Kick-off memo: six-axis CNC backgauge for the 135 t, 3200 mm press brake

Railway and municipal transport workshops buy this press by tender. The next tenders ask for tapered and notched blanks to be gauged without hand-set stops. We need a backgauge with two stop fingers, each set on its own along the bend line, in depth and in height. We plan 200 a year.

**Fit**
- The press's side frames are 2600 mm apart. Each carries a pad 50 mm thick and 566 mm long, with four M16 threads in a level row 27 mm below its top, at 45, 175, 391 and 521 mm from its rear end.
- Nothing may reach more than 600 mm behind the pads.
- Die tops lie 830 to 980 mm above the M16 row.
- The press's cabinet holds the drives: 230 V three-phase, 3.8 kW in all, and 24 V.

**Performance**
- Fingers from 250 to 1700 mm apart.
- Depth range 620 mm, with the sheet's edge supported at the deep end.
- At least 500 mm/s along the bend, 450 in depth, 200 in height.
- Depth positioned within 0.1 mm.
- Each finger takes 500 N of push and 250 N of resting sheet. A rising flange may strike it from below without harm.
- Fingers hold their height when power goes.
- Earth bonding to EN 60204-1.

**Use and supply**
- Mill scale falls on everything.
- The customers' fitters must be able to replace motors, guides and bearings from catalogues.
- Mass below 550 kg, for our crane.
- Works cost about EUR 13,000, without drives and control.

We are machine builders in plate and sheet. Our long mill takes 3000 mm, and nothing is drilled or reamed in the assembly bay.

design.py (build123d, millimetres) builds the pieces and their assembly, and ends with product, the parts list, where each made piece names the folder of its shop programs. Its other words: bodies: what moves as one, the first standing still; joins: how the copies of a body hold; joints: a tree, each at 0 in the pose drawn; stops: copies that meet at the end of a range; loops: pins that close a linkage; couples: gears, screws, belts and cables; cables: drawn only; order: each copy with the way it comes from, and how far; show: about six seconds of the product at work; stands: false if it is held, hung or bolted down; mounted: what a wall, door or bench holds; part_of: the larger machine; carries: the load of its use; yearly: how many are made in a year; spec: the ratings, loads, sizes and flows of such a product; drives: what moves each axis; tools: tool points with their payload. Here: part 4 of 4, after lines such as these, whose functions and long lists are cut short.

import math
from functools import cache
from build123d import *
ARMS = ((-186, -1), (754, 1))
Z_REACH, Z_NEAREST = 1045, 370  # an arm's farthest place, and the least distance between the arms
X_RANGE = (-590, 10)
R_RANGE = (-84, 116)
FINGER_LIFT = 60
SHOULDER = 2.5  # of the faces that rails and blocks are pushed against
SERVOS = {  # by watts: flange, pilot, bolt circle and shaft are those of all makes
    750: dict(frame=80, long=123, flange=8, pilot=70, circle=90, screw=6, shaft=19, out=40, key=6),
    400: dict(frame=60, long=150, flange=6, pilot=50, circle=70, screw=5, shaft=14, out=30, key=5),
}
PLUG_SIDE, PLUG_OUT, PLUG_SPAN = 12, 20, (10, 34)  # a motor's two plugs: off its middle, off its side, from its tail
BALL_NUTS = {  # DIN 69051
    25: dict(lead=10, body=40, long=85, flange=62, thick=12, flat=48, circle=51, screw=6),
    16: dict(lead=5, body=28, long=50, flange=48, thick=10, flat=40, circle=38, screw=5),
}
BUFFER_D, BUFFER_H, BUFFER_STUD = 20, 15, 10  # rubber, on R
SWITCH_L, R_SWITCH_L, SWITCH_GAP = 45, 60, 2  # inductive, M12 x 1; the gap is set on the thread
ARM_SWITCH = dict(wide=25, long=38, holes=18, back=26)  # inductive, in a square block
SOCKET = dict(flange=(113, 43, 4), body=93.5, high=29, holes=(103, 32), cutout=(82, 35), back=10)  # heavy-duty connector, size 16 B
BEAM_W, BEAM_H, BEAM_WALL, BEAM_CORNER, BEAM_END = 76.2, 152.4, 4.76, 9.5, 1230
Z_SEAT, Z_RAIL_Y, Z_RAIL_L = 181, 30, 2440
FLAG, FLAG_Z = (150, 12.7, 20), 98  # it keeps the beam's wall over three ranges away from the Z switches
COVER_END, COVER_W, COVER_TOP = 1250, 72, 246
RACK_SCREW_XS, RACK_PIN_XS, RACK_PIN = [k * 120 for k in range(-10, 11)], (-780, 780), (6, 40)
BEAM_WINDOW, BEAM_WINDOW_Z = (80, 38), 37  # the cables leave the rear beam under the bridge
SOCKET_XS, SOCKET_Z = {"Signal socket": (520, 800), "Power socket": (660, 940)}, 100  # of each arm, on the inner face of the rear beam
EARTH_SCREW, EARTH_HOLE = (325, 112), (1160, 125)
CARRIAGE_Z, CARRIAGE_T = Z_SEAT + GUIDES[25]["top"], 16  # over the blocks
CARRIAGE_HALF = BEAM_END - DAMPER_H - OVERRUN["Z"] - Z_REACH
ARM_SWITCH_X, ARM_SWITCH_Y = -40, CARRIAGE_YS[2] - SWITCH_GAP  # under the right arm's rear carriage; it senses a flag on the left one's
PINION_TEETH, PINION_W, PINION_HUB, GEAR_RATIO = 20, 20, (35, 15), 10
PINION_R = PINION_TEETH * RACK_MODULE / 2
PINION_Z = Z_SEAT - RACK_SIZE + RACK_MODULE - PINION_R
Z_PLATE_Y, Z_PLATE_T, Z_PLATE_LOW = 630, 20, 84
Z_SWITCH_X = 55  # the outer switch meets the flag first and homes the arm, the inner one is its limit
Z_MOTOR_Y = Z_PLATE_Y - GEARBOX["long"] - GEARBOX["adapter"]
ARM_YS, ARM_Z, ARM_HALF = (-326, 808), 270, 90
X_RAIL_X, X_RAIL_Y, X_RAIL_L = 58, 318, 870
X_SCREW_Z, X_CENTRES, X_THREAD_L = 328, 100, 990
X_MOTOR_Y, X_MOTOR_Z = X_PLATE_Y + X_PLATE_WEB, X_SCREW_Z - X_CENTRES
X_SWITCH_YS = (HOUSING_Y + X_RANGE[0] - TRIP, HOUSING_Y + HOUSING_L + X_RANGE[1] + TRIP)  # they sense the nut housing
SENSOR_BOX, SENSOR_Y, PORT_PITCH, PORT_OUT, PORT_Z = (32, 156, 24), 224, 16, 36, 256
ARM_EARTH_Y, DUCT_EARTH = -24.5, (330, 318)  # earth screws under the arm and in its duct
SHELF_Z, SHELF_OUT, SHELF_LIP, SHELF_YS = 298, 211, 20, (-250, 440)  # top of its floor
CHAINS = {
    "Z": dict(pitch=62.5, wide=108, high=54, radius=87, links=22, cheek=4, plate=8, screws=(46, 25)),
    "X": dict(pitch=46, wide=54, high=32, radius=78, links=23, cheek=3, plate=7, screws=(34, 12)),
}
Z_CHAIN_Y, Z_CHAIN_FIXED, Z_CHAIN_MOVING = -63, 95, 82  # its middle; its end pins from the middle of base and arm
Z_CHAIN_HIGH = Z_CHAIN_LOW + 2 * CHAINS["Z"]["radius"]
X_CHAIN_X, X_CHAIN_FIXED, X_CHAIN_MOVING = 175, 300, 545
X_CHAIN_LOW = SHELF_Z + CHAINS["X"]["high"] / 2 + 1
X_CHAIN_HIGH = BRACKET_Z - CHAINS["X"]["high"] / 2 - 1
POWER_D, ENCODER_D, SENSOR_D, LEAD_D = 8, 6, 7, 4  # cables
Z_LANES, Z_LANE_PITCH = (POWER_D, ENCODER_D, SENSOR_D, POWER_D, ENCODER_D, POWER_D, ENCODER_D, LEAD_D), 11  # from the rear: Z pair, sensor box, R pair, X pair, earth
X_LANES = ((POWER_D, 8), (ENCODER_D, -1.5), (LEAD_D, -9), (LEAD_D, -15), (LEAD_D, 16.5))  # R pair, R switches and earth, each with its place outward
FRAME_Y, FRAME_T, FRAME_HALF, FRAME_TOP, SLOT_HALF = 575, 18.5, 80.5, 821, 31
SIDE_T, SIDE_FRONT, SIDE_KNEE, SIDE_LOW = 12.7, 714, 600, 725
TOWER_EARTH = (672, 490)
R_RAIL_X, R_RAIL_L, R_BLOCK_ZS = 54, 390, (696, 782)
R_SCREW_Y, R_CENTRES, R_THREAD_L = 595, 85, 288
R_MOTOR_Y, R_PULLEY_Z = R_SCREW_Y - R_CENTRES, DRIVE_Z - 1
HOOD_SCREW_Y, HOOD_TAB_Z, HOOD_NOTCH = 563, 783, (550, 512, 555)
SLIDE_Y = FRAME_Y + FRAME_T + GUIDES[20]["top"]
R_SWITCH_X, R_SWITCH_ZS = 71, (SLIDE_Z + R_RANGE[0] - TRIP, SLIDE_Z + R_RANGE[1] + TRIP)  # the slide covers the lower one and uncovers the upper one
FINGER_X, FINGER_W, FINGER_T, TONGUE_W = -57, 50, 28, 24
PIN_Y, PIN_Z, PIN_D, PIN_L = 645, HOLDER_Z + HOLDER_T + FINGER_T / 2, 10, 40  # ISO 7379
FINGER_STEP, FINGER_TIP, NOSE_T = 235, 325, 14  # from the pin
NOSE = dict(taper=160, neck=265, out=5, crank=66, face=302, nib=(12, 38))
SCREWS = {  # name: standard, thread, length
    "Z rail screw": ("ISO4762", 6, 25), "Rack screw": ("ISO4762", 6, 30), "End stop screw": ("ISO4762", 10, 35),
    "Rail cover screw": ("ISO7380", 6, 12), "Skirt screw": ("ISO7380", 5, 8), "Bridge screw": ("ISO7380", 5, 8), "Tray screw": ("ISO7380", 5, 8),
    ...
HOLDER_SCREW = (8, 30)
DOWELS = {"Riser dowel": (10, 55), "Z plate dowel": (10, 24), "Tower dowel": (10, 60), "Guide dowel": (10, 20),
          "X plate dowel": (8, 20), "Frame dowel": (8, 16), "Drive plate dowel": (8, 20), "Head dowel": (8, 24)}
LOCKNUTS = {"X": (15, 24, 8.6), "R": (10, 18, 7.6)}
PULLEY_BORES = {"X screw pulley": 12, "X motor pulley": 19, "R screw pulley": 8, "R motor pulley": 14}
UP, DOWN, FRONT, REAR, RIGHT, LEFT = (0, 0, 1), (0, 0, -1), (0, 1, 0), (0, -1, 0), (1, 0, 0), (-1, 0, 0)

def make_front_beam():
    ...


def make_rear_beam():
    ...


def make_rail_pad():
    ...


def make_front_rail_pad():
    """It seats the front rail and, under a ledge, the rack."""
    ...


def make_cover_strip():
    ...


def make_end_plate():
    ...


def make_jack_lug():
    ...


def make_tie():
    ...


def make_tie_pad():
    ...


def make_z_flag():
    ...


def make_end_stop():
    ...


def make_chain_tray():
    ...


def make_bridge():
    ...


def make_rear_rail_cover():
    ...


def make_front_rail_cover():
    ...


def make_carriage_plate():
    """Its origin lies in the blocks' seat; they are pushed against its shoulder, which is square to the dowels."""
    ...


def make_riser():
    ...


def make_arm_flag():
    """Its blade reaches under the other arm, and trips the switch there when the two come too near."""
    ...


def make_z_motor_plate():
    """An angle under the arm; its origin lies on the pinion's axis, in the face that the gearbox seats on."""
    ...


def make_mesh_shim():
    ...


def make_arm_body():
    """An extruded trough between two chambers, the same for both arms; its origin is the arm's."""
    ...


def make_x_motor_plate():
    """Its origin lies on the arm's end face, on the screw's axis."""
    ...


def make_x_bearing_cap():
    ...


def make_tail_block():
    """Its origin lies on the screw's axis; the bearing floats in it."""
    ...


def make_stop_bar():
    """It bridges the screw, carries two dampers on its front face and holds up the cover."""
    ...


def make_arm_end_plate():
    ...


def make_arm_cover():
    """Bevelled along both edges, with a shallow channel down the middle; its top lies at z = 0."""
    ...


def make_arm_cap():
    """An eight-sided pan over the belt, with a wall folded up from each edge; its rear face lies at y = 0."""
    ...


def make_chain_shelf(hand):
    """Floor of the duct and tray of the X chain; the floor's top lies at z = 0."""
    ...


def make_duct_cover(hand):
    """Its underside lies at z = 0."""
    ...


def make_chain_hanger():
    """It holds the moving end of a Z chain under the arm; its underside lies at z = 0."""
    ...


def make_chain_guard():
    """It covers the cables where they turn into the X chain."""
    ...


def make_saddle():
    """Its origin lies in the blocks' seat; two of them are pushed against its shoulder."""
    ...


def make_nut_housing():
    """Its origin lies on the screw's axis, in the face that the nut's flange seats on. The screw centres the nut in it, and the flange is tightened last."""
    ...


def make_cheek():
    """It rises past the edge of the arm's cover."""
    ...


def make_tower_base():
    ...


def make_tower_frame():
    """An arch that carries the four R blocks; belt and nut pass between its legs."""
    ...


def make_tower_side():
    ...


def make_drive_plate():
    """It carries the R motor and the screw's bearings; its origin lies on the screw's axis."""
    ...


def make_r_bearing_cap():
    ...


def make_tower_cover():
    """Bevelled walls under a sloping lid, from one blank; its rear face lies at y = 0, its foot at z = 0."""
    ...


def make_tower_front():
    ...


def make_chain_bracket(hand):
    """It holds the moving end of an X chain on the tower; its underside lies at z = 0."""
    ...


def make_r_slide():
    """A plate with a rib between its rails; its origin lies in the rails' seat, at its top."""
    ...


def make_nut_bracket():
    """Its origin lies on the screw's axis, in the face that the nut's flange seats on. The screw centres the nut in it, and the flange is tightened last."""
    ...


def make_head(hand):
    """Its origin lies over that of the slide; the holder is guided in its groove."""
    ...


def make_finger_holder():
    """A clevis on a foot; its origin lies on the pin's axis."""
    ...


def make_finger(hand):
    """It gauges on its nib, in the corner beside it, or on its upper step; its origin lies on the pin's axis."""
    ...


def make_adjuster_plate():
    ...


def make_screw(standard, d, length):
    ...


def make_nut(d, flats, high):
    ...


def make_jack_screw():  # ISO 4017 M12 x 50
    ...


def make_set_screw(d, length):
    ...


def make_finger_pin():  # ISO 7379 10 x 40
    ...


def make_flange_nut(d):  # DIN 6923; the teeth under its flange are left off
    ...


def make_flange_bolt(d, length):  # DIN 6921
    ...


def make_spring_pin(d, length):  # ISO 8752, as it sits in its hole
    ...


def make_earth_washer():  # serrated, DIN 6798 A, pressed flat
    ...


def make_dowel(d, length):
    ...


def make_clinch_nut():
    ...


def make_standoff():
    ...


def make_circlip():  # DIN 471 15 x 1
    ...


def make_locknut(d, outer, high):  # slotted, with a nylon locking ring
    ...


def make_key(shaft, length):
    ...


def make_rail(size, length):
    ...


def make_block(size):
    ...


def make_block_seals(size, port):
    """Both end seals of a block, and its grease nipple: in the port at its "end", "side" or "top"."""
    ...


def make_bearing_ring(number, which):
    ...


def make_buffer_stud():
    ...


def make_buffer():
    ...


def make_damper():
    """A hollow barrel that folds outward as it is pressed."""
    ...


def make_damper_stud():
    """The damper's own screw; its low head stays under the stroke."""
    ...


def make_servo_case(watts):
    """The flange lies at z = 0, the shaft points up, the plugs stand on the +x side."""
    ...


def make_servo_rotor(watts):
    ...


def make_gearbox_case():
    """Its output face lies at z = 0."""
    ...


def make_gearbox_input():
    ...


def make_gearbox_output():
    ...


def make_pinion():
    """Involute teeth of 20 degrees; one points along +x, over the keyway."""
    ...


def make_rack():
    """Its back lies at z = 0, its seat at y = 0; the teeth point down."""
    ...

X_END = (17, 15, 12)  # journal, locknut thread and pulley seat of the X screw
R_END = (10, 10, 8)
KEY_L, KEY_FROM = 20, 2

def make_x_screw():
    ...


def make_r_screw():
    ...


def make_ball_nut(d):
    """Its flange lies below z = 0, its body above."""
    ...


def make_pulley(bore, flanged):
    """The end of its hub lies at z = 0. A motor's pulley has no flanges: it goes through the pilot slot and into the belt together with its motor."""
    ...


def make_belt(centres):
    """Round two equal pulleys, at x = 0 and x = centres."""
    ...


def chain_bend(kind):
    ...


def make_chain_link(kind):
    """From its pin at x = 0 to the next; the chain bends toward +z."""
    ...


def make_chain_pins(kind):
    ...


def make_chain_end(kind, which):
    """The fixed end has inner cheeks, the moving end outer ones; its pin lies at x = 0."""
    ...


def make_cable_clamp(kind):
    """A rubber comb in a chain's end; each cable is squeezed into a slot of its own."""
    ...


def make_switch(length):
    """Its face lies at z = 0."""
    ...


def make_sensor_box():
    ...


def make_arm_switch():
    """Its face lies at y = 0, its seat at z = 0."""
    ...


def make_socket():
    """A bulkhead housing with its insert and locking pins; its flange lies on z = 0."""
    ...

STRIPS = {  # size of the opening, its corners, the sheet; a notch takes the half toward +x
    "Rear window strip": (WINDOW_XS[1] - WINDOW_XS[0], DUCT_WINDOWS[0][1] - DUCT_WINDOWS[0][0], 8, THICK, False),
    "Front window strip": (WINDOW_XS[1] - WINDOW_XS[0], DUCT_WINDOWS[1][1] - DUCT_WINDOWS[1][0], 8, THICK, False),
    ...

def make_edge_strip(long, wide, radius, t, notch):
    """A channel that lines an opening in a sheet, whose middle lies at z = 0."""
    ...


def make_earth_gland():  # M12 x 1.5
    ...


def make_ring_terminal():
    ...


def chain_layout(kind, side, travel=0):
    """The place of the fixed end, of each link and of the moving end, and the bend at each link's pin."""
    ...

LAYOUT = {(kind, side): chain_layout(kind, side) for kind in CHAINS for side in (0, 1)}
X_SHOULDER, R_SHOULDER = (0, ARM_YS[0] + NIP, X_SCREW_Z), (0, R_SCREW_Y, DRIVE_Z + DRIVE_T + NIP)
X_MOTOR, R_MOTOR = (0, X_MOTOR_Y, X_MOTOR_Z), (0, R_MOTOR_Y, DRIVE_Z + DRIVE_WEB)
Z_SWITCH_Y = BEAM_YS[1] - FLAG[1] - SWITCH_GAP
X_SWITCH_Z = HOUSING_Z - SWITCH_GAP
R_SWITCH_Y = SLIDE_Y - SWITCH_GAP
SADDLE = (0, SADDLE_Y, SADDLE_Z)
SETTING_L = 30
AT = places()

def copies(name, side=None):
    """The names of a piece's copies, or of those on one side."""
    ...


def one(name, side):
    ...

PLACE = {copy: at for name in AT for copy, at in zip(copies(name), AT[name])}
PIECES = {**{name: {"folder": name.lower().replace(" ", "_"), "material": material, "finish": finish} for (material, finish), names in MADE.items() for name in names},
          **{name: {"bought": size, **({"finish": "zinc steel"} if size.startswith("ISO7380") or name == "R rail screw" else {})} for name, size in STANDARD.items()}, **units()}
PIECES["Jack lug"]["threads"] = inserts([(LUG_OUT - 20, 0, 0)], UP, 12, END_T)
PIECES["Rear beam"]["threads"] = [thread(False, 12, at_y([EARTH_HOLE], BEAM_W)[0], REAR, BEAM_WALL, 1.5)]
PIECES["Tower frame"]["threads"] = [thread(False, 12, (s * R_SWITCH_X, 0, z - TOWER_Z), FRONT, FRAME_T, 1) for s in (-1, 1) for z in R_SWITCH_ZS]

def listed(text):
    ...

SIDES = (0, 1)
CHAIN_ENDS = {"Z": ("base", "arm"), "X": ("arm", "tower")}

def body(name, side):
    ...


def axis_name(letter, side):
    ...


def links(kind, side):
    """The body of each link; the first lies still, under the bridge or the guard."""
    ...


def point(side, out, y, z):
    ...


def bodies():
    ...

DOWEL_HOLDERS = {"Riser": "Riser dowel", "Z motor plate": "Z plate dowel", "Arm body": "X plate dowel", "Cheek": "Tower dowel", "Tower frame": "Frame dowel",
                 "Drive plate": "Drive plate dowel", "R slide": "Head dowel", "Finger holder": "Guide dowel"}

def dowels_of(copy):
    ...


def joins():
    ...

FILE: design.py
def joints():
    found = []
    for side, (x, hand) in enumerate(ARMS):
        def joint(name, kind, on, moves, at, axis, **more):
            found.append({"name": name, "type": kind, "on": body(on, side), "moves": body(moves, side), "at": point(side, *at), "axis": list(axis), **more})

        z, other = axis_name("Z", side), axis_name("Z", 1 - side)
        # Each arm has this range while the other stands at its own far end; the controller keeps them Z_NEAREST apart.
        joint(z, "slide", "base", "arm", (0, Z_RAIL_Y, CARRIAGE_Z), RIGHT, range=sorted((hand * Z_REACH - x, hand * (Z_NEAREST - Z_REACH) - x)), after={other: -hand * Z_REACH - ARMS[1 - side][0]})
        joint(axis_name("X", side), "slide", "arm", "tower", SADDLE, FRONT, range=list(X_RANGE))
        joint(axis_name("R", side), "slide", "tower", "slide", (0, SLIDE_Y, sum(R_BLOCK_ZS) / 2), UP, range=list(R_RANGE))
        joint(body("finger", side), "hinge", "slide", "finger", (FINGER_X, PIN_Y, PIN_Z), RIGHT, range=[0, FINGER_LIFT], holds_by="load")  # the work lifts it, its weight drops it
        for name, on, at, axis in (("pinion", "arm", (0, Z_PLATE_Y, PINION_Z), FRONT), ("Z rotor", "arm", (0, Z_MOTOR_Y, PINION_Z), FRONT), ("X screw", "arm", X_SHOULDER, FRONT),
                                   ("X rotor", "arm", X_MOTOR, FRONT), ("R screw", "tower", R_SHOULDER, UP), ("R rotor", "tower", R_MOTOR, UP)):
            joint(body(name, side), "hinge", on, name, at, axis)
        for kind in CHAINS:
            (planes, bends), names = LAYOUT[kind, side], links(kind, side)
            found += [{"name": name, "type": "hinge", "on": before, "moves": name, "at": list(plane.origin), "axis": list(-plane.y_dir), "range": [-bend, chain_bend(kind) + 1 - bend], "limp": True}
                      for name, before, plane, bend in zip(names[1:], names, planes[2:], bends[1:])]
    return found


def couples():
    found = []
    for side in SIDES:
        def couple(follows, drive, between, **more):
            found.append({"follows": body(follows, side), "drive": drive, "between": [(copies(name, side) or copies(name))[0] for name in between], **more})

        couple("pinion", axis_name("Z", side), ("Pinion", "Rack"), ratio=-math.degrees(1 / PINION_R))
        couple("Z rotor", body("pinion", side), ("Gearbox input", "Gearbox output"), ratio=GEAR_RATIO, unit=True)
        for axis, d in (("X", 25), ("R", 16)):
            couple(f"{axis} screw", axis_name(axis, side), (f"{axis} ball screw", f"{axis} ball nut"), ratio=-360 / BALL_NUTS[d]["lead"], unit=True)
            couple(f"{axis} rotor", body(f"{axis} screw", side), (f"{axis} motor pulley", f"{axis} screw pulley"), belt=one(f"{axis} belt", side))
    return found


# ================================================================ cables
BLACK_SHEATH, EARTH_SHEATH = "black rubber", "#9bc53d plastic"
SOCKET_LANES = {"Signal socket": (1, 2, 4, 6), "Power socket": (0, 3, 5, 7)}
WINDOW_PITCH, BEAM_PITCH = 7.5, 7.2
CONTACTS_Y = BEAM_W - SOCKET["back"]


def run(on, d, corners, side=None):
    """Points along a cable that is led round the corners with bends of 3.2 diameters; on an arm they are (out, y, z)."""
    line = [Vector(*(p if side is None else point(side, *p))) for p in corners]
    ways = [(b - a).normalized() for a, b in zip(line, line[1:])]
    stations = [(line[0], ways[0])]
    for corner, before, after in zip(line[1:], ways, ways[1:]):
        back = 3.2 * d * math.tan(math.radians(before.get_angle(after)) / 2)
        stations += [(corner - before * back, before), (corner + after * back, after)]
    return [[body(on, side), list(at), list(way)] for at, way in stations + [(line[-1], ways[-1])]]


def through_chain(kind, side, lane):
    planes = LAYOUT[kind, side][0][1:-1]
    across = Vector(FRONT) if kind == "Z" else Vector(ARMS[side][1], 0, 0)
    return [[name, list(plane.origin + plane.x_dir * (CHAINS[kind]["pitch"] / 2) + across * lane), list(plane.x_dir)] for name, plane in zip(links(kind, side), planes)]


def turn_out(lane):
    """Where a cable turns as it leaves a Z chain."""
    return 2 - lane * Z_LANE_PITCH


def from_socket(side, lane, corners):
    """Unbroken from its socket along the inside of the rear beam, out of the window, through a Z chain, and on along the corners."""
    d, hand, off = Z_LANES[lane], ARMS[side][1], lane - (len(Z_LANES) - 1) / 2
    level, (socket, lanes) = next((k, entry) for k, entry in enumerate(SOCKET_LANES.items()) if lane in entry[1])
    rank = lanes[::hand].index(lane)
    pin, behind, high = SOCKET_XS[socket][side] - 30 + 17 * rank, 40 - 9 * rank, SOCKET_Z + 8.5 * (1.5 - 2 * side - level)
    inside, x, layer, y = BEAM_W / 2 + 1 - hand * off * BEAM_PITCH, hand * off * WINDOW_PITCH, BEAM_WINDOW_Z - 9 * hand, Z_CHAIN_Y + off * Z_LANE_PITCH
    return [*run("base", d, [(pin, CONTACTS_Y, high), (pin, behind, high), (420, behind, high), (300, inside, high), (260, inside, high), (80, inside, layer),
                             (x, inside, layer), (x, y, layer), (hand * (Z_CHAIN_FIXED - 45), y, layer)]),
            *through_chain("Z", side, off * Z_LANE_PITCH), *run("arm", d, [(Z_CHAIN_MOVING - 30, y, Z_CHAIN_HIGH), (turn_out(lane), y, Z_CHAIN_HIGH), *corners], side)]


def into_duct(lane, out, z):
    """Round the back of the Z chain and up through the shelf."""
    y = -153 - lane * Z_LANE_PITCH
    return [(turn_out(lane), y, Z_CHAIN_HIGH), (out, y, Z_CHAIN_HIGH), (out, y, z)]


def cables():
    found = []

    def cable(d, through, finish=BLACK_SHEATH):
        found.append({"d": d, "finish": finish, "through": through})

    def port(k):
        return PORT_OUT, SENSOR_Y + k * PORT_PITCH, PORT_Z

    barrel, reach = 3.2, 22  # where a lead leaves its lug
    (stud_y, stud_z), (gland_x, gland_z), loop, pin = EARTH_SCREW, EARTH_HOLE, BEAM_END - 25, SOCKET_XS["Power socket"][1] + 34
    cable(5, run("base", 5, [(BEAM_END - barrel, stud_y, stud_z + reach), (BEAM_END - barrel, stud_y, 165), (loop, 400, 172), (loop, 460, 125), (loop, 610, 125), (loop, 610, 90), (loop, 220, 90),
                             (gland_x, 140, gland_z), (gland_x, BEAM_W / 2, gland_z), (pin, BEAM_W / 2, SOCKET_Z), (pin, CONTACTS_Y, SOCKET_Z)]), EARTH_SHEATH)
    low, high, top = SHELF_Z + 6, X_CHAIN_LOW, SHELF_Z + 28  # layers in the duct
    big, small = SERVOS[750], SERVOS[400]
    plug_out, plug_back = big["frame"] / 2 + PLUG_OUT, big["long"] - PLUG_SPAN[0]
    notch_y, r_plug_y, r_plug_z = HOOD_NOTCH[0] + 12, R_MOTOR_Y + small["frame"] / 2 + PLUG_OUT, R_MOTOR[2] + small["long"] - PLUG_SPAN[1]
    for side in SIDES:
        def over_x_chain(d, lane, duct_out, turn_y, loop_y, corners):
            """The corners from the duct into an X chain, and the way from there on along the tower."""
            off = X_LANES[lane][1]
            out = X_CHAIN_X + off
            return ([(duct_out, turn_y, high), (out, turn_y, high), (out, X_CHAIN_FIXED + 20, high)],
                    through_chain("X", side, off) + run("tower", d, [(out, X_CHAIN_MOVING + 20, X_CHAIN_HIGH), (out, loop_y, X_CHAIN_HIGH), *corners], side))

        def to_tower(d, lane, duct_out, turn_y, loop_y, back_out, z, corners):
            return over_x_chain(d, lane, duct_out, turn_y, loop_y, [(back_out, loop_y, z), (back_out, notch_y, z), *corners])

        for k, (d, s) in enumerate(((POWER_D, -1), (ENCODER_D, 1))):
            out, x_plug, z_plug = 106 + 11 * k, X_MOTOR_Z + s * PLUG_SIDE, PINION_Z - s * PLUG_SIDE
            cable(d, from_socket(side, 5 + k, [(turn_out(5 + k), -150, Z_CHAIN_HIGH), (-plug_out, -205, x_plug), (-plug_out, X_MOTOR_Y + plug_back, x_plug)]))
            cable(d, from_socket(side, k, [*into_duct(k, out, low), (out, 288, low), (out, 288, z_plug), (plug_out, 375, z_plug), (plug_out, Z_MOTOR_Y - plug_back, z_plug)]))
            z = 530 + 10 * k
            on_arm, beyond = to_tower(d, k, out, 401 - 10 * k, 632 - 10 * k, 112 + 10 * k, z, [(s * PLUG_SIDE, r_plug_y, z), (s * PLUG_SIDE, r_plug_y, r_plug_z)])
            cable(d, from_socket(side, 3 + k, into_duct(3 + k, out, high) + on_arm) + beyond)
        cable(SENSOR_D, from_socket(side, 2, [*into_duct(2, 127, low), (127, port(-4)[1], low), (127, *port(-4)[1:]), port(-4)]))
        cable(LEAD_D, from_socket(side, 7, [(turn_out(7), ARM_EARTH_Y, ARM_Z - barrel), (-reach, ARM_EARTH_Y, ARM_Z - barrel)]), EARTH_SHEATH)
        (duct_y, duct_z), (tower_y, tower_z), wall = DUCT_EARTH, TOWER_EARTH, FRAME_HALF + SIDE_T + barrel
        on_arm, beyond = over_x_chain(LEAD_D, 4, ARM_HALF + barrel, 410, tower_y, [(wall, tower_y, X_CHAIN_HIGH), (wall, tower_y, tower_z + reach)])
        cable(LEAD_D, run("arm", LEAD_D, [(ARM_HALF + barrel, duct_y + reach, duct_z), *on_arm], side) + beyond, EARTH_SHEATH)
        x_tail, z_tail, r_tail = X_SWITCH_Z - SWITCH_L, Z_SWITCH_Y - SWITCH_L, R_SWITCH_Y - R_SWITCH_L
        leads = [(-2, [(0, X_SWITCH_YS[0], x_tail), (0, X_SWITCH_YS[0], 228), (0, -207, 228), (134, -207, 228), (134, -207, top), (134, port(-2)[1], top)]),
                 (1, [(0, X_SWITCH_YS[1], x_tail), (0, X_SWITCH_YS[1], 230), (72, 500, 230), (72, 300, PORT_Z)]),
                 (2, [(-Z_SWITCH_X, z_tail, FLAG_Z), (-Z_SWITCH_X, 600, FLAG_Z), (-Z_SWITCH_X, 600, 215), (64, 600, 215), (64, 520, PORT_Z)]),
                 (3, [(Z_SWITCH_X, z_tail, FLAG_Z), (Z_SWITCH_X, 570, FLAG_Z), (Z_SWITCH_X, 570, PORT_Z)])]
        if copies("Arm switch", side):
            z = CARRIAGE_Z - SHOULDER - ARM_SWITCH["wide"] / 2
            leads.append((-3, [(ARM_SWITCH_X, ARM_SWITCH_Y - ARM_SWITCH["long"], z), (ARM_SWITCH_X, 72, z), (45, 72, z), (45, 145, z), (62, port(-3)[1], 225)]))
        for k, corners in leads:
            cable(LEAD_D, run("arm", LEAD_D, [*corners, (corners[-1][0], *port(k)[1:]), port(k)], side))
        for k, (switch_z, z) in enumerate(zip(R_SWITCH_ZS, (520, 549))):
            out, y = 127 + 7 * k, port(k - 1)[1]
            on_arm, beyond = to_tower(LEAD_D, 2 + k, out, 381 - 8 * k, 614 - 7 * k, 130 + 5 * k, z, [(R_SWITCH_X, notch_y, z), (R_SWITCH_X, 530, z), (R_SWITCH_X, 530, switch_z), (R_SWITCH_X, r_tail, switch_z)])
            cable(LEAD_D, run("arm", LEAD_D, [port(k - 1), (out, y, PORT_Z), (out, y, high), *on_arm], side) + beyond)
    return found


# ================================================================ order of assembly
def put(names, way, travel):
    return [{"put": list(names), "from": list(way), "travel": travel}]


def group(name, steps, way, travel):
    return [{"group": name, "steps": steps}, *put([f"@{name}"], way, travel)]


def axial(names, travel, sign=1, partners=None):
    """Pieces that come along their own axes, in one step for each direction."""
    ways = {}
    for k, name in enumerate(names):
        way = tuple(round(sign * v, 4) + 0 for v in Plane(PLACE[name]).z_dir)
        ways.setdefault(way, []).extend([name, *([partners[k]] if partners else [])])
    return [step for way, names in ways.items() for step in put(names, way, travel)]


def screws(name, side=None, part=slice(None)):
    return axial(copies(name, side)[part], SCREWS[name][2] + 12)


def buffers(name, side=None, part=slice(None)):
    return axial(copies(name, side)[part], BUFFER_STUD + 5, partners=copies(f"{name} stud", side)[part])


def with_dowels(copy):
    """A piece, and the dowels that are pressed into it before anything is put on them."""
    return [{"put": [copy]}, *axial(dowels_of(copy), DOWELS[DOWEL_HOLDERS[copy.split("-")[0]]][1] + 5)]


def spacers(name, side, travel):
    return [step for copy in copies(name, side) for step in group(f"{copy} with dowels", with_dowels(copy), UP, travel)]


def earth(name, side=None):
    return axial(copies(f"{name} terminal", side), 10) + axial(copies(f"{name} washer", side), 10) + screws(f"{name} screw", side)


def base_steps():
    pads, ties = copies("Tie pad"), copies("Tie")
    steps = [{"put": copies("Rear beam")}]
    for names in (pads[:len(ties)], ties, pads[len(ties):], copies("Front beam")):
        steps += put(names, FRONT, 50)
    steps += put(copies("Z flag"), UP, 120) + put(copies("Rail pad") + copies("Front rail pad"), UP, 50) + put(copies("Cover strip"), UP, 30)
    for side, (_, hand) in enumerate(ARMS):
        steps += put(copies("End plate", side), (hand, 0, 0), 50) + put(copies("Jack lug", side), (hand, 0, 0), 50)
    steps += put(copies("Chain tray"), REAR, 50) + axial(copies("Clinch nut"), 10)  # the plated nuts go in after the furnace
    steps += axial(copies("Jack nut"), 30) + axial(copies("Jack screw"), 70) + put(copies("Z rail"), UP, 30) + screws("Z rail screw")
    steps += put(copies("Rack"), REAR, 30) + screws("Rack screw") + axial(copies("Rack pin"), 50)
    for side, (x, hand) in enumerate(ARMS):
        steps += put(copies("Z block", side) + copies("Z block seals", side), (hand, 0, 0), COVER_END + CARRIAGE_HALF - hand * x)
    steps += put(copies("End stop"), UP, 100) + screws("End stop screw") + buffers("End buffer")
    steps += put(copies("Carriage plate"), UP, 50) + screws("Z block screw") + buffers("Carriage buffer") + spacers("Riser", None, 50)
    steps += put(copies("Arm switch"), DOWN, 20) + screws("Arm switch screw") + put(copies("Arm flag"), FRONT, 20) + screws("Arm flag screw")
    return steps + put(copies("Rear rail cover") + copies("Front rail cover"), UP, 100) + screws("Rail cover screw") + screws("Skirt screw")


def unit_steps(side):
    """One arm and its tower, each built on a bench and then set on the base."""
    out = (ARMS[side][1], 0, 0)

    def of(*names):
        return [copy for name in names for copy in copies(name, side)]

    def start(*names):
        return [{"put": of(*names)}]

    def fit(names, way, travel):
        return put(of(*listed(names)), way, travel)

    def fix(*names):
        return [step for name in names for step in screws(name, side)]

    def along(name, travel, sign=1):
        return axial(of(name), travel, sign)

    def aside(name, steps, way, travel):
        return group(body(name, side), steps, way, travel)

    def pulley(axis, shaft):
        return along(f"{axis} {shaft} pulley", 40) + axial(of(f"{axis} {shaft} set screw"), 15)

    def belt_drive(axis, way):
        """The slack belt is hung over the screw's pulley; the motor then brings its own pulley into it, and is pulled back in its slots."""
        motor = [*start(f"{axis} motor case", f"{axis} motor rotor"), *pulley(axis, "motor")]
        return [*pulley(axis, "screw"), {"put": of(f"{axis} belt"), "in_place": "wound"}, *aside(f"{axis} motor", motor, way, 70), *fix(f"{axis} motor screw"), *along(f"{axis} motor nut", 20)]

    def begin(name):
        return with_dowels(one(name, side))

    gearbox = [*start("Gearbox case", "Gearbox input", "Gearbox output"), *along("Pinion", 45), *along("Pinion set screw", 15)]
    z_drive = [*begin("Z motor plate"), *aside("gearbox", gearbox, REAR, 95), *fix("Gearbox screw"), *fit("Z motor case, Z motor rotor", REAR, 50), *fix("Z motor screw"),
               *along("Z motor set screw", 35), *along("Z switch", 50, -1), *along("Z switch nut", 25), *fit("Mesh shim", UP, 20)]
    shelf = [*start("Chain shelf"), *[{"put": of(name), "in_place": "opened"} for name in ("Rear window strip", "Front window strip")]]
    duct = [*start("Duct cover"), *fit("Duct strip", DOWN, 35)]
    hood = [*start("Tower cover"), *fit("Tower strip", FRONT, 35)]
    x_plate = [*start("X motor plate"), *fit("X bearing inner ring, X bearing outer ring", FRONT, 25), *along("X bearing cap", 10), *fix("X cap screw")]
    x_screw = [*start("X ball screw", "X ball nut"), *fit("Nut housing", FRONT, 130), *fix("X nut screw")]
    arm = [*begin("Arm body"), *fit("X rail", UP, 40), *fix("X rail screw"), *fit("X block, X block seals", FRONT, 330), *aside("X motor plate", x_plate, REAR, 30),
           *fix("X plate screw"), *aside("X screw", x_screw, FRONT, 1200), *along("X locknut", 50), *fit("X key", UP, 10), *belt_drive("X", FRONT),
           {"put": of("Tail block"), "path": [[0, 0, 2.5], [0, 220, 0]]}, *fit("Tail bearing inner ring, Tail bearing outer ring", FRONT, 220), *fit("Circlip", FRONT, 220), *fix("Tail block screw"),
           *along("X switch", 50, -1), *along("X switch nut", 30), *fit("Sensor box", DOWN, 20), *fix("Sensor box screw"), *earth("Arm earth", side),
           *fit("Stop bar", UP, 40), *fix("Stop bar screw"), *buffers("X buffer", side), *aside("shelf", shelf, out, 20), *fix("Shelf screw"), *fit("Standoff", UP, 20),
           *screws("Standoff screw", side, slice(2)), *aside("duct", duct, UP, 60), *screws("Standoff screw", side, slice(2, 4)), *fix("Duct screw"),
           *fit("X chain fixed end, X fixed cable clamp", UP, 50), *fit("Chain guard", UP, 50), *fix("Chain screw"),
           *aside("hanger", [*start("Z chain moving end", "Z moving cable clamp"), *fit("Chain hanger", UP, 20), *fix("Hanger foot screw")], DOWN, 30), *fix("Hanger screw"),
           *fit("Saddle", UP, 50), *fix("X block screw", "Housing screw"), *fit("Arm end plate", FRONT, 20), *fix("Arm end screw"),
           *fit("Arm cover", UP, 40), *fix("Arm cover screw"), *fit("Arm cap", REAR, 110), *fix("Arm cap screw"), *spacers("Cheek", side, 40)]
    bearings = [step for rings in zip(of("R bearing inner ring"), of("R bearing outer ring")) for step in put(rings, UP, 25)]
    r_screw = [*start("R ball screw", "R ball nut"), *fit("Nut bracket", UP, 180), *fix("R nut screw")]
    r_drive = [*begin("Drive plate"), *bearings, *along("R bearing cap", 10), *fix("R cap screw"), *aside("R screw", r_screw, UP, 70), *along("R locknut", 50), *fit("R key", FRONT, 10),
               *belt_drive("R", UP)]
    slide = [*begin("R slide"), *fit("R rail", REAR, 30), *fix("R rail screw"), *fit("R block, R block seals", UP, 280)]
    sides = [step for copy, s in zip(of("Tower side"), (-1, 1)) for step in put([copy], (s * out[0], 0, 0), 20)]
    foot = [*start("Tower base"), *buffers("R buffer", side, slice(2))]
    tower = [*begin("Tower frame"), *buffers("R buffer", side, slice(2, 4)), *aside("R drive", r_drive, REAR, 70), *fix("Drive plate screw"), *along("R switch", 65, -1), *along("R switch nut", 20),
             *aside("R slide", slide, FRONT, 60), *fix("R block screw", "Nut bracket screw"), *sides, *fix("Tower side screw"), *aside("tower foot", foot, DOWN, 40), *fix("Tower foot screw"),
             *fit("Head", UP, 20), *fix("Head screw"), *aside("holder", begin("Finger holder"), UP, 20), *along("Holder screw", 42), *fit("Finger", UP, 40),
             *along("Finger pin", 60), *fit("Adjuster plate", REAR, 20), *fix("Adjuster screw"), *along("Setting screw", 35), *along("Setting nut", 20),
             *aside("hood", hood, REAR, 120), *fit("Tower front", FRONT, 30), *fix("Tower cover screw"), *earth("Tower earth", side)]
    bracket = [*start("X chain moving end", "X moving cable clamp"), *fit("Chain bracket", UP, 50), *fix("Chain head screw")]
    return [*aside("arm", arm, UP, 200), *fix("Riser screw"), *aside("Z drive", z_drive, DOWN, 30), *fix("Z plate screw"),
            *aside("tower", tower, UP, 30), *fix("Tower screw"), *aside("chain bracket", bracket, out, 30), *fix("Chain bracket screw")]


def order():
    steps = base_steps() + unit_steps(0) + unit_steps(1)
    steps += put(copies("Z chain fixed end") + copies("Z fixed cable clamp"), UP, 70) + screws("Tray screw") + [{"put": copies("Beam strip"), "in_place": "opened"}]
    for side in SIDES:
        for kind in CHAINS:  # each chain comes whole, and is laid in with its cables
            steps += [{"put": [copy], "in_place": "opened"} for copy in copies(f"{kind} chain link", side)]
            steps.append({"put": copies(f"{kind} chain pins", side), "in_place": "opened"})
    for k, socket in enumerate(copy for name in SOCKET_XS for copy in copies(name)):
        steps += axial([socket], 25) + screws("Socket screw", part=slice(4 * k, 4 * k + 4))
    return steps + put(copies("Bridge"), REAR, 160) + screws("Bridge screw") + axial(copies("Earth gland"), 15) + earth("Earth")


# ================================================================ at work
JOBS = [  # seconds, then Z, X and R of each side, and the lift of both fingers
    (1.3, (-400, -300, -60), (100, -300, -60), 0),  # a wide blank, a deep flange
    (0.7, (-400, -130, -60), (100, -440, -60), 0),  # a tapered blank
    (1.5, (0, -200, 70), (-540, -200, 70), 0),  # a narrow part, on a tall die
    (0.4, (0, -230, 70), (-540, -230, 70), 35),  # the rising flange lifts the fingers
    (0.5, (0, -380, 70), (-540, -380, 70), 0),  # they back away and fall
    (1.5, (0, 0, 0), (0, 0, 0), 0),
]
STEP = 14  # mm


def show():
    steps, was = [], [0] * 7
    for seconds, left, right, lift in JOBS:
        goal = [*left, *right, lift]
        count = math.ceil(max(abs(b - a) for a, b in zip(was, goal)) / STEP)
        for k in range(1, count + 1):
            now = [a + (b - a) * k / count for a, b in zip(was, goal)]
            move = {}
            for side in SIDES:
                travel = dict(zip("ZXR", now[3 * side:]))
                move.update({axis_name(axis, side): value for axis, value in travel.items()}, **{body("finger", side): now[-1]})
                for kind in CHAINS:
                    move.update({name: bend - drawn for name, bend, drawn in zip(links(kind, side)[1:], chain_layout(kind, side, travel[kind])[1][1:], LAYOUT[kind, side][1][1:])})
            steps.append({"move": {name: round(value, 3) for name, value in move.items()}, "seconds": round(seconds / count, 4), "steady": True})
        was = goal
    return steps


DRIVES = {"Z": dict(rated=1135, peak=3000, speed=620), "X": dict(rated=1350, peak=4000, speed=500), "R": dict(rated=1400, peak=4200, speed=250, brake=True)}
FINGERS = [one("Finger", side) for side in SIDES]
TIPS = [point(side, FINGER_X - sum(NOSE["nib"]) / 2, PIN_Y + FINGER_TIP, PIN_Z - NOSE_T / 2) for side in SIDES]

if __name__ == "__main__":
    assembly = Compound(children=[
        *[at * make_rear_beam() for at in AT["Rear beam"]],  # Rear beam
        *[at * make_front_beam() for at in AT["Front beam"]],  # Front beam
        *[at * make_rail_pad() for at in AT["Rail pad"]],  # Rail pad
        *[at * make_front_rail_pad() for at in AT["Front rail pad"]],  # Front rail pad
        *[at * make_cover_strip() for at in AT["Cover strip"]],  # Cover strip
        *[at * make_end_plate() for at in AT["End plate"]],  # End plate
        *[at * make_jack_lug() for at in AT["Jack lug"]],  # Jack lug
        *[at * make_nut(12, 18, 10.8) for at in AT["Jack nut"]],  # Jack nut
        *[at * make_jack_screw() for at in AT["Jack screw"]],  # Jack screw
        *[at * make_tie_pad() for at in AT["Tie pad"]],  # Tie pad
        *[at * make_tie() for at in AT["Tie"]],  # Tie
        *[at * make_z_flag() for at in AT["Z flag"]],  # Z flag
        *[at * make_chain_tray() for at in AT["Chain tray"]],  # Chain tray

        *[at * make_rail(25, Z_RAIL_L) for at in AT["Z rail"]],  # Z rail
        *[at * make_screw(*SCREWS["Z rail screw"]) for at in AT["Z rail screw"]],  # Z rail screw
        *[at * make_rack() for at in AT["Rack"]],  # Rack
        *[at * make_screw(*SCREWS["Rack screw"]) for at in AT["Rack screw"]],  # Rack screw
        *[at * make_spring_pin(*RACK_PIN) for at in AT["Rack pin"]],  # Rack pin
        *[at * make_end_stop() for at in AT["End stop"]],  # End stop
        *[at * make_screw(*SCREWS["End stop screw"]) for at in AT["End stop screw"]],  # End stop screw
        *[at * make_damper() for at in AT["End buffer"]],  # End buffer
        *[at * make_rear_rail_cover() for at in AT["Rear rail cover"]],  # Rear rail cover
        *[at * make_front_rail_cover() for at in AT["Front rail cover"]],  # Front rail cover
        *[at * make_screw(*SCREWS["Rail cover screw"]) for at in AT["Rail cover screw"]],  # Rail cover screw
        *[at * make_screw(*SCREWS["Skirt screw"]) for at in AT["Skirt screw"]],  # Skirt screw
        *[at * make_bridge() for at in AT["Bridge"]],  # Bridge
        *[at * make_screw(*SCREWS["Bridge screw"]) for at in AT["Bridge screw"]],  # Bridge screw
        *[at * make_clinch_nut() for at in AT["Clinch nut"]],  # Clinch nut
        *[at * make_edge_strip(*STRIPS["Beam strip"]) for at in AT["Beam strip"]],  # Beam strip
        *[at * make_screw(*SCREWS["Tray screw"]) for at in AT["Tray screw"]],  # Tray screw
        *[at * make_socket() for at in AT["Power socket"]],  # Power socket
        *[at * make_socket() for at in AT["Signal socket"]],  # Signal socket
        *[at * make_screw(*SCREWS["Socket screw"]) for at in AT["Socket screw"]],  # Socket screw
        *[at * make_ring_terminal() for at in AT["Earth terminal"]],  # Earth terminal
        *[at * make_earth_gland() for at in AT["Earth gland"]],  # Earth gland
        *[at * make_earth_washer() for at in AT["Earth washer"]],  # Earth washer
        *[at * make_screw(*SCREWS["Earth screw"]) for at in AT["Earth screw"]],  # Earth screw
        *[at * make_block(25) for at in AT["Z block"]],  # Z block
        *[at * make_carriage_plate() for at in AT["Carriage plate"]],  # Carriage plate
        *[at * make_screw(*SCREWS["Z block screw"]) for at in AT["Z block screw"]],  # Z block screw
        *[at * make_damper() for at in AT["Carriage buffer"]],  # Carriage buffer
        *[at * make_riser() for at in AT["Riser"]],  # Riser
        *[at * make_screw(*SCREWS["Riser screw"]) for at in AT["Riser screw"]],  # Riser screw
        *[at * make_dowel(*DOWELS["Riser dowel"]) for at in AT["Riser dowel"]],  # Riser dowel
        *[at * make_arm_flag() for at in AT["Arm flag"]],  # Arm flag
        *[at * make_screw(*SCREWS["Arm flag screw"]) for at in AT["Arm flag screw"]],  # Arm flag screw
        *[at * make_arm_switch() for at in AT["Arm switch"]],  # Arm switch
        *[at * make_screw(*SCREWS["Arm switch screw"]) for at in AT["Arm switch screw"]],  # Arm switch screw
        *[at * make_z_motor_plate() for at in AT["Z motor plate"]],  # Z motor plate
        *[at * make_mesh_shim() for at in AT["Mesh shim"]],  # Mesh shim
        *[at * make_screw(*SCREWS["Z plate screw"]) for at in AT["Z plate screw"]],  # Z plate screw
        *[at * make_dowel(*DOWELS["Z plate dowel"]) for at in AT["Z plate dowel"]],  # Z plate dowel
        *[at * make_gearbox_case() for at in AT["Gearbox case"]],  # Gearbox case
        *[at * make_gearbox_input() for at in AT["Gearbox input"]],  # Gearbox input
        *[at * make_gearbox_output() for at in AT["Gearbox output"]],  # Gearbox output
        *[at * make_set_screw(5, 8) for at in AT["Z motor set screw"]],  # Z motor set screw
        *[at * make_screw(*SCREWS["Gearbox screw"]) for at in AT["Gearbox screw"]],  # Gearbox screw
        *[at * make_pinion() for at in AT["Pinion"]],  # Pinion
        *[at * make_set_screw(5, 8) for at in AT["Pinion set screw"]],  # Pinion set screw
        *[at * make_servo_case(750) for at in AT["Z motor case"]],  # Z motor case
        *[at * make_servo_rotor(750) for at in AT["Z motor rotor"]],  # Z motor rotor
        *[at * make_screw(*SCREWS["Z motor screw"]) for at in AT["Z motor screw"]],  # Z motor screw
        *[at * make_switch(SWITCH_L) for at in AT["Z switch"]],  # Z switch
        *[at * make_nut(12, 18, 6) for at in AT["Z switch nut"]],  # Z switch nut
        *[at * make_arm_body() for at in AT["Arm body"]],  # Arm body
        *[at * make_rail(20, X_RAIL_L) for at in AT["X rail"]],  # X rail
        *[at * make_screw(*SCREWS["X rail screw"]) for at in AT["X rail screw"]],  # X rail screw
        *[at * make_x_motor_plate() for at in AT["X motor plate"]],  # X motor plate
        *[at * make_screw(*SCREWS["X plate screw"]) for at in AT["X plate screw"]],  # X plate screw
        *[at * make_dowel(*DOWELS["X plate dowel"]) for at in AT["X plate dowel"]],  # X plate dowel
        *[at * make_bearing_ring(3203, "inner") for at in AT["X bearing inner ring"]],  # X bearing inner ring
        *[at * make_bearing_ring(3203, "outer") for at in AT["X bearing outer ring"]],  # X bearing outer ring
        *[at * make_x_bearing_cap() for at in AT["X bearing cap"]],  # X bearing cap
        *[at * make_screw(*SCREWS["X cap screw"]) for at in AT["X cap screw"]],  # X cap screw
        *[at * make_x_screw() for at in AT["X ball screw"]],  # X ball screw
        *[at * make_locknut(*LOCKNUTS["X"]) for at in AT["X locknut"]],  # X locknut
        *[at * make_key(X_END[2], KEY_L) for at in AT["X key"]],  # X key
        *[at * make_pulley(PULLEY_BORES["X screw pulley"], flanged=True) for at in AT["X screw pulley"]],  # X screw pulley
        *[at * make_pulley(PULLEY_BORES["X motor pulley"], flanged=False) for at in AT["X motor pulley"]],  # X motor pulley
        *[at * make_set_screw(5, 8) for at in AT["X screw set screw"]],  # X screw set screw
        *[at * make_set_screw(5, 8) for at in AT["X motor set screw"]],  # X motor set screw
        *[at * make_belt(X_CENTRES) for at in AT["X belt"]],  # X belt
        *[at * make_servo_case(750) for at in AT["X motor case"]],  # X motor case
        *[at * make_servo_rotor(750) for at in AT["X motor rotor"]],  # X motor rotor
        *[at * make_screw(*SCREWS["X motor screw"]) for at in AT["X motor screw"]],  # X motor screw
        *[at * make_flange_nut(6) for at in AT["X motor nut"]],  # X motor nut
        *[at * make_tail_block() for at in AT["Tail block"]],  # Tail block
        *[at * make_screw(*SCREWS["Tail block screw"]) for at in AT["Tail block screw"]],  # Tail block screw
        *[at * make_bearing_ring(6002, "inner") for at in AT["Tail bearing inner ring"]],  # Tail bearing inner ring
        *[at * make_bearing_ring(6002, "outer") for at in AT["Tail bearing outer ring"]],  # Tail bearing outer ring
        *[at * make_circlip() for at in AT["Circlip"]],  # Circlip
        *[at * make_stop_bar() for at in AT["Stop bar"]],  # Stop bar
        *[at * make_screw(*SCREWS["Stop bar screw"]) for at in AT["Stop bar screw"]],  # Stop bar screw
        *[at * make_damper() for at in AT["X buffer"]],  # X buffer
        *[at * make_switch(SWITCH_L) for at in AT["X switch"]],  # X switch
        *[at * make_nut(12, 18, 6) for at in AT["X switch nut"]],  # X switch nut
        *[at * make_sensor_box() for at in AT["Sensor box"]],  # Sensor box
        *[at * make_screw(*SCREWS["Sensor box screw"]) for at in AT["Sensor box screw"]],  # Sensor box screw
        *[at * make_ring_terminal() for at in AT["Arm earth terminal"]],  # Arm earth terminal
        *[at * make_earth_washer() for at in AT["Arm earth washer"]],  # Arm earth washer
        *[at * make_screw(*SCREWS["Arm earth screw"]) for at in AT["Arm earth screw"]],  # Arm earth screw
        *[at * make_arm_end_plate() for at in AT["Arm end plate"]],  # Arm end plate
        *[at * make_screw(*SCREWS["Arm end screw"]) for at in AT["Arm end screw"]],  # Arm end screw
        *[at * make_arm_cover() for at in AT["Arm cover"]],  # Arm cover
        *[at * make_screw(*SCREWS["Arm cover screw"]) for at in AT["Arm cover screw"]],  # Arm cover screw
        *[at * make_arm_cap() for at in AT["Arm cap"]],  # Arm cap
        *[at * make_screw(*SCREWS["Arm cap screw"]) for at in AT["Arm cap screw"]],  # Arm cap screw
        *[at * make_screw(*SCREWS["Shelf screw"]) for at in AT["Shelf screw"]],  # Shelf screw
        *[at * make_standoff() for at in AT["Standoff"]],  # Standoff
        *[at * make_screw(*SCREWS["Standoff screw"]) for at in AT["Standoff screw"]],  # Standoff screw
        *[at * make_screw(*SCREWS["Duct screw"]) for at in AT["Duct screw"]],  # Duct screw
        *[at * make_chain_hanger() for at in AT["Chain hanger"]],  # Chain hanger
        *[at * make_screw(*SCREWS["Hanger screw"]) for at in AT["Hanger screw"]],  # Hanger screw
        *[at * make_screw(*SCREWS["Hanger foot screw"]) for at in AT["Hanger foot screw"]],  # Hanger foot screw
        *[at * make_chain_guard() for at in AT["Chain guard"]],  # Chain guard
        *[at * make_screw(*SCREWS["Chain screw"]) for at in AT["Chain screw"]],  # Chain screw
        *[at * make_edge_strip(*STRIPS["Rear window strip"]) for at in AT["Rear window strip"]],  # Rear window strip
        *[at * make_edge_strip(*STRIPS["Front window strip"]) for at in AT["Front window strip"]],  # Front window strip
        *[at * make_edge_strip(*STRIPS["Duct strip"]) for at in AT["Duct strip"]],  # Duct strip
        *[at * make_block(20) for at in AT["X block"]],  # X block
        *[at * make_saddle() for at in AT["Saddle"]],  # Saddle
        *[at * make_screw(*SCREWS["X block screw"]) for at in AT["X block screw"]],  # X block screw
        *[at * make_nut_housing() for at in AT["Nut housing"]],  # Nut housing
        *[at * make_ball_nut(25) for at in AT["X ball nut"]],  # X ball nut
        *[at * make_screw(*SCREWS["Housing screw"]) for at in AT["Housing screw"]],  # Housing screw
        *[at * make_screw(*SCREWS["X nut screw"]) for at in AT["X nut screw"]],  # X nut screw
        *[at * make_cheek() for at in AT["Cheek"]],  # Cheek
        *[at * make_dowel(*DOWELS["Tower dowel"]) for at in AT["Tower dowel"]],  # Tower dowel
        *[at * make_tower_base() for at in AT["Tower base"]],  # Tower base
        *[at * make_screw(*SCREWS["Tower screw"]) for at in AT["Tower screw"]],  # Tower screw
        *[at * make_screw(*SCREWS["Tower foot screw"]) for at in AT["Tower foot screw"]],  # Tower foot screw
        *[at * make_tower_frame() for at in AT["Tower frame"]],  # Tower frame
        *[at * make_dowel(*DOWELS["Frame dowel"]) for at in AT["Frame dowel"]],  # Frame dowel
        *[at * make_tower_side() for at in AT["Tower side"]],  # Tower side
        *[at * make_screw(*SCREWS["Tower side screw"]) for at in AT["Tower side screw"]],  # Tower side screw
        *[at * make_buffer() for at in AT["R buffer"]],  # R buffer
        *[at * make_drive_plate() for at in AT["Drive plate"]],  # Drive plate
        *[at * make_screw(*SCREWS["Drive plate screw"]) for at in AT["Drive plate screw"]],  # Drive plate screw
        *[at * make_dowel(*DOWELS["Drive plate dowel"]) for at in AT["Drive plate dowel"]],  # Drive plate dowel
        *[at * make_bearing_ring(7200, "inner") for at in AT["R bearing inner ring"]],  # R bearing inner ring
        *[at * make_bearing_ring(7200, "outer") for at in AT["R bearing outer ring"]],  # R bearing outer ring
        *[at * make_r_bearing_cap() for at in AT["R bearing cap"]],  # R bearing cap
        *[at * make_screw(*SCREWS["R cap screw"]) for at in AT["R cap screw"]],  # R cap screw
        *[at * make_r_screw() for at in AT["R ball screw"]],  # R ball screw
        *[at * make_locknut(*LOCKNUTS["R"]) for at in AT["R locknut"]],  # R locknut
        *[at * make_key(R_END[2], KEY_L) for at in AT["R key"]],  # R key
        *[at * make_pulley(PULLEY_BORES["R screw pulley"], flanged=True) for at in AT["R screw pulley"]],  # R screw pulley
        *[at * make_pulley(PULLEY_BORES["R motor pulley"], flanged=False) for at in AT["R motor pulley"]],  # R motor pulley
        *[at * make_set_screw(5, 8) for at in AT["R screw set screw"]],  # R screw set screw
        *[at * make_set_screw(5, 8) for at in AT["R motor set screw"]],  # R motor set screw
        *[at * make_belt(R_CENTRES) for at in AT["R belt"]],  # R belt
        *[at * make_servo_case(400) for at in AT["R motor case"]],  # R motor case
        *[at * make_servo_rotor(400) for at in AT["R motor rotor"]],  # R motor rotor
        *[at * make_screw(*SCREWS["R motor screw"]) for at in AT["R motor screw"]],  # R motor screw
        *[at * make_flange_nut(5) for at in AT["R motor nut"]],  # R motor nut
        *[at * make_block(20) for at in AT["R block"]],  # R block
        *[at * make_screw(*SCREWS["R block screw"]) for at in AT["R block screw"]],  # R block screw
        *[at * make_switch(R_SWITCH_L) for at in AT["R switch"]],  # R switch
        *[at * make_nut(12, 18, 6) for at in AT["R switch nut"]],  # R switch nut
        *[at * make_tower_cover() for at in AT["Tower cover"]],  # Tower cover
        *[at * make_tower_front() for at in AT["Tower front"]],  # Tower front
        *[at * make_screw(*SCREWS["Tower cover screw"]) for at in AT["Tower cover screw"]],  # Tower cover screw
        *[at * make_edge_strip(*STRIPS["Tower strip"]) for at in AT["Tower strip"]],  # Tower strip
        *[at * make_screw(*SCREWS["Chain head screw"]) for at in AT["Chain head screw"]],  # Chain head screw
        *[at * make_screw(*SCREWS["Chain bracket screw"]) for at in AT["Chain bracket screw"]],  # Chain bracket screw
        *[at * make_ring_terminal() for at in AT["Tower earth terminal"]],  # Tower earth terminal
        *[at * make_earth_washer() for at in AT["Tower earth washer"]],  # Tower earth washer
        *[at * make_screw(*SCREWS["Tower earth screw"]) for at in AT["Tower earth screw"]],  # Tower earth screw
        *[at * make_r_slide() for at in AT["R slide"]],  # R slide
        *[at * make_rail(20, R_RAIL_L) for at in AT["R rail"]],  # R rail
        *[at * make_screw(*SCREWS["R rail screw"]) for at in AT["R rail screw"]],  # R rail screw
        *[at * make_nut_bracket() for at in AT["Nut bracket"]],  # Nut bracket
        *[at * make_ball_nut(16) for at in AT["R ball nut"]],  # R ball nut
        *[at * make_screw(*SCREWS["R nut screw"]) for at in AT["R nut screw"]],  # R nut screw
        *[at * make_screw(*SCREWS["Nut bracket screw"]) for at in AT["Nut bracket screw"]],  # Nut bracket screw
        *[at * make_dowel(*DOWELS["Head dowel"]) for at in AT["Head dowel"]],  # Head dowel
        *[at * make_screw(*SCREWS["Head screw"]) for at in AT["Head screw"]],  # Head screw
        *[at * make_finger_holder() for at in AT["Finger holder"]],  # Finger holder
        *[at * make_flange_bolt(*HOLDER_SCREW) for at in AT["Holder screw"]],  # Holder screw
        *[at * make_finger_pin() for at in AT["Finger pin"]],  # Finger pin
        *[at * make_dowel(*DOWELS["Guide dowel"]) for at in AT["Guide dowel"]],  # Guide dowel
        *[at * make_adjuster_plate() for at in AT["Adjuster plate"]],  # Adjuster plate
        *[at * make_screw(*SCREWS["Adjuster screw"]) for at in AT["Adjuster screw"]],  # Adjuster screw
        *[at * make_set_screw(6, SETTING_L) for at in AT["Setting screw"]],  # Setting screw
        *[at * make_nut(6, 10, 3) for at in AT["Setting nut"]],  # Setting nut
        *[at * make_chain_shelf(-1) for at in AT["Chain shelf left"]],  # Chain shelf left
        *[at * make_duct_cover(-1) for at in AT["Duct cover left"]],  # Duct cover left
        *[at * make_chain_bracket(-1) for at in AT["Chain bracket left"]],  # Chain bracket left
        *[at * make_head(-1) for at in AT["Head left"]],  # Head left
        *[at * make_finger(-1) for at in AT["Finger left"]],  # Finger left
        *[at * make_chain_shelf(1) for at in AT["Chain shelf right"]],  # Chain shelf right
        *[at * make_duct_cover(1) for at in AT["Duct cover right"]],  # Duct cover right
        *[at * make_chain_bracket(1) for at in AT["Chain bracket right"]],  # Chain bracket right
        *[at * make_head(1) for at in AT["Head right"]],  # Head right
        *[at * make_finger(1) for at in AT["Finger right"]],  # Finger right
        *[at * make_chain_end("Z", "inner") for at in AT["Z chain fixed end"]],  # Z chain fixed end
        *[at * make_chain_link("Z") for at in AT["Z chain link"]],  # Z chain link
        *[at * make_chain_end("Z", "outer") for at in AT["Z chain moving end"]],  # Z chain moving end
        *[at * make_chain_pins("Z") for at in AT["Z chain pins"]],  # Z chain pins
        *[at * make_chain_end("X", "inner") for at in AT["X chain fixed end"]],  # X chain fixed end
        *[at * make_chain_link("X") for at in AT["X chain link"]],  # X chain link
        *[at * make_chain_end("X", "outer") for at in AT["X chain moving end"]],  # X chain moving end
        *[at * make_chain_pins("X") for at in AT["X chain pins"]],  # X chain pins
        *[at * make_cable_clamp("Z") for at in AT["Z fixed cable clamp"]],  # Z fixed cable clamp
        *[at * make_cable_clamp("Z") for at in AT["Z moving cable clamp"]],  # Z moving cable clamp
        *[at * make_cable_clamp("X") for at in AT["X fixed cable clamp"]],  # X fixed cable clamp
        *[at * make_cable_clamp("X") for at in AT["X moving cable clamp"]],  # X moving cable clamp
        *[at * make_block_seals(25, "side") for at in AT["Z block seals"]],  # Z block seals
        *[at * make_block_seals(20, "end") for at in AT["X block seals"]],  # X block seals
        *[at * make_block_seals(20, "top") for at in AT["R block seals"]],  # R block seals
        *[at * make_damper_stud() for at in AT["End buffer stud"]],  # End buffer stud
        *[at * make_damper_stud() for at in AT["Carriage buffer stud"]],  # Carriage buffer stud
        *[at * make_damper_stud() for at in AT["X buffer stud"]],  # X buffer stud
        *[at * make_buffer_stud() for at in AT["R buffer stud"]],  # R buffer stud
    ])

product = {
    "name": "Press brake CNC backgauge",
    "yearly": 200,
    "pieces": PIECES,
    "bodies": bodies(),
    "joins": joins(),
    "joints": joints(),
    "stops": [{"joint": body("finger", side), "at": at, "between": [one("Finger", side), one("Finger holder", side)]} for side in SIDES for at in (0, FINGER_LIFT)],
    "loops": [{"between": [links(kind, side)[-1], body(carrier, side)], "at": list(LAYOUT[kind, side][0][-1].origin), "axis": list(LAYOUT[kind, side][0][-1].y_dir)}
              for side in SIDES for kind, (_, carrier) in CHAIN_ENDS.items()],
    "couples": couples(),
    "drives": [{"joint": axis_name(axis, side), "by": [one(f"{axis} motor case", side), one(f"{axis} motor rotor", side)], **rating} for side in SIDES for axis, rating in DRIVES.items()],
    "tools": [{"on": finger, "at": tip, "payload_kg": 25} for finger, tip in zip(FINGERS, TIPS)],
    # Drives, controller, breakers and safety relay stand in the press's cabinet; the gauge ends at a power and a signal socket for each arm. No cable is spliced.
    # 230 V three-phase from six servo drives, 3.8 kW in all, each behind a 10 A breaker and with its own overload trip:
    #   each motor has a screened 8 mm cable of its own (3 phases and earth, 0.75 mm2; 9 A lasting, 5.1 A with six side by side), from a screened module of the power socket to its plug.
    #   Z1, Z2, X1, X2: 750 W, 4.4 A, 13.4 A for 3 s, each on a 750 W drive. R1, R2: 400 W, 2.8 A, 8.5 A for 3 s, each on a 400 W drive.
    # 24 V from the cabinet's supply, fused at 2 A: the two R brakes (0.35 A each, from their drives' brake outputs, on a screened pair in the motor cable) and the thirteen switches (15 mA each).
    # 5 V, 0.2 A from each drive: its absolute encoder, by a screened 6 mm cable from a screened module of the signal socket. All screens are clamped all round at both ends.
    # Switches: a limit at each end of X and of R, a home and an outer limit for each Z, and one between the arms, which is the inner limit of both Z drives;
    #   a 4 mm lead each to the sensor box of their arm, and its 7 mm cable by the signal socket to the drives' inputs. A limit stops its drive at peak torque.
    # The press's stop buttons and rear guard give a safe stop 1: all six drives stop at peak torque (Z in 10 mm, X in 7, R in 2); 0.2 s later the safety relay opens
    #   both safe-torque-off channels of each and drops both brakes. A drive that is off, has tripped or has lost the mains shorts its motor's windings (dynamic brake).
    # Earth: a 6 mm2 lead from a power socket to the base; a 2.5 mm2 lead from each power socket through the Z chain to its arm, and one from there through the X chain to the tower.
    #   Each lug has a screw of its own. The coat is kept off the seats of lugs and motors, and off the covers' screw seats, which bond them.
    "cables": cables(),
    "order": order(),
    "show": show(),
    "carries": [{"on": [finger], "newtons": 250} for finger in FINGERS],
    "spec": {
        "grams": 430000,
        "volts": 230, "watts": 3800,
        "loads": [{"on": finger, "newtons": 500, "way": list(REAR), "at": tip} for finger, tip in zip(FINGERS, TIPS)],
    },
    "stands": False,
    "mounted": copies("End plate"),  # the pads and M16 bolts that carry them belong to the press
    "part_of": "press brake",
}
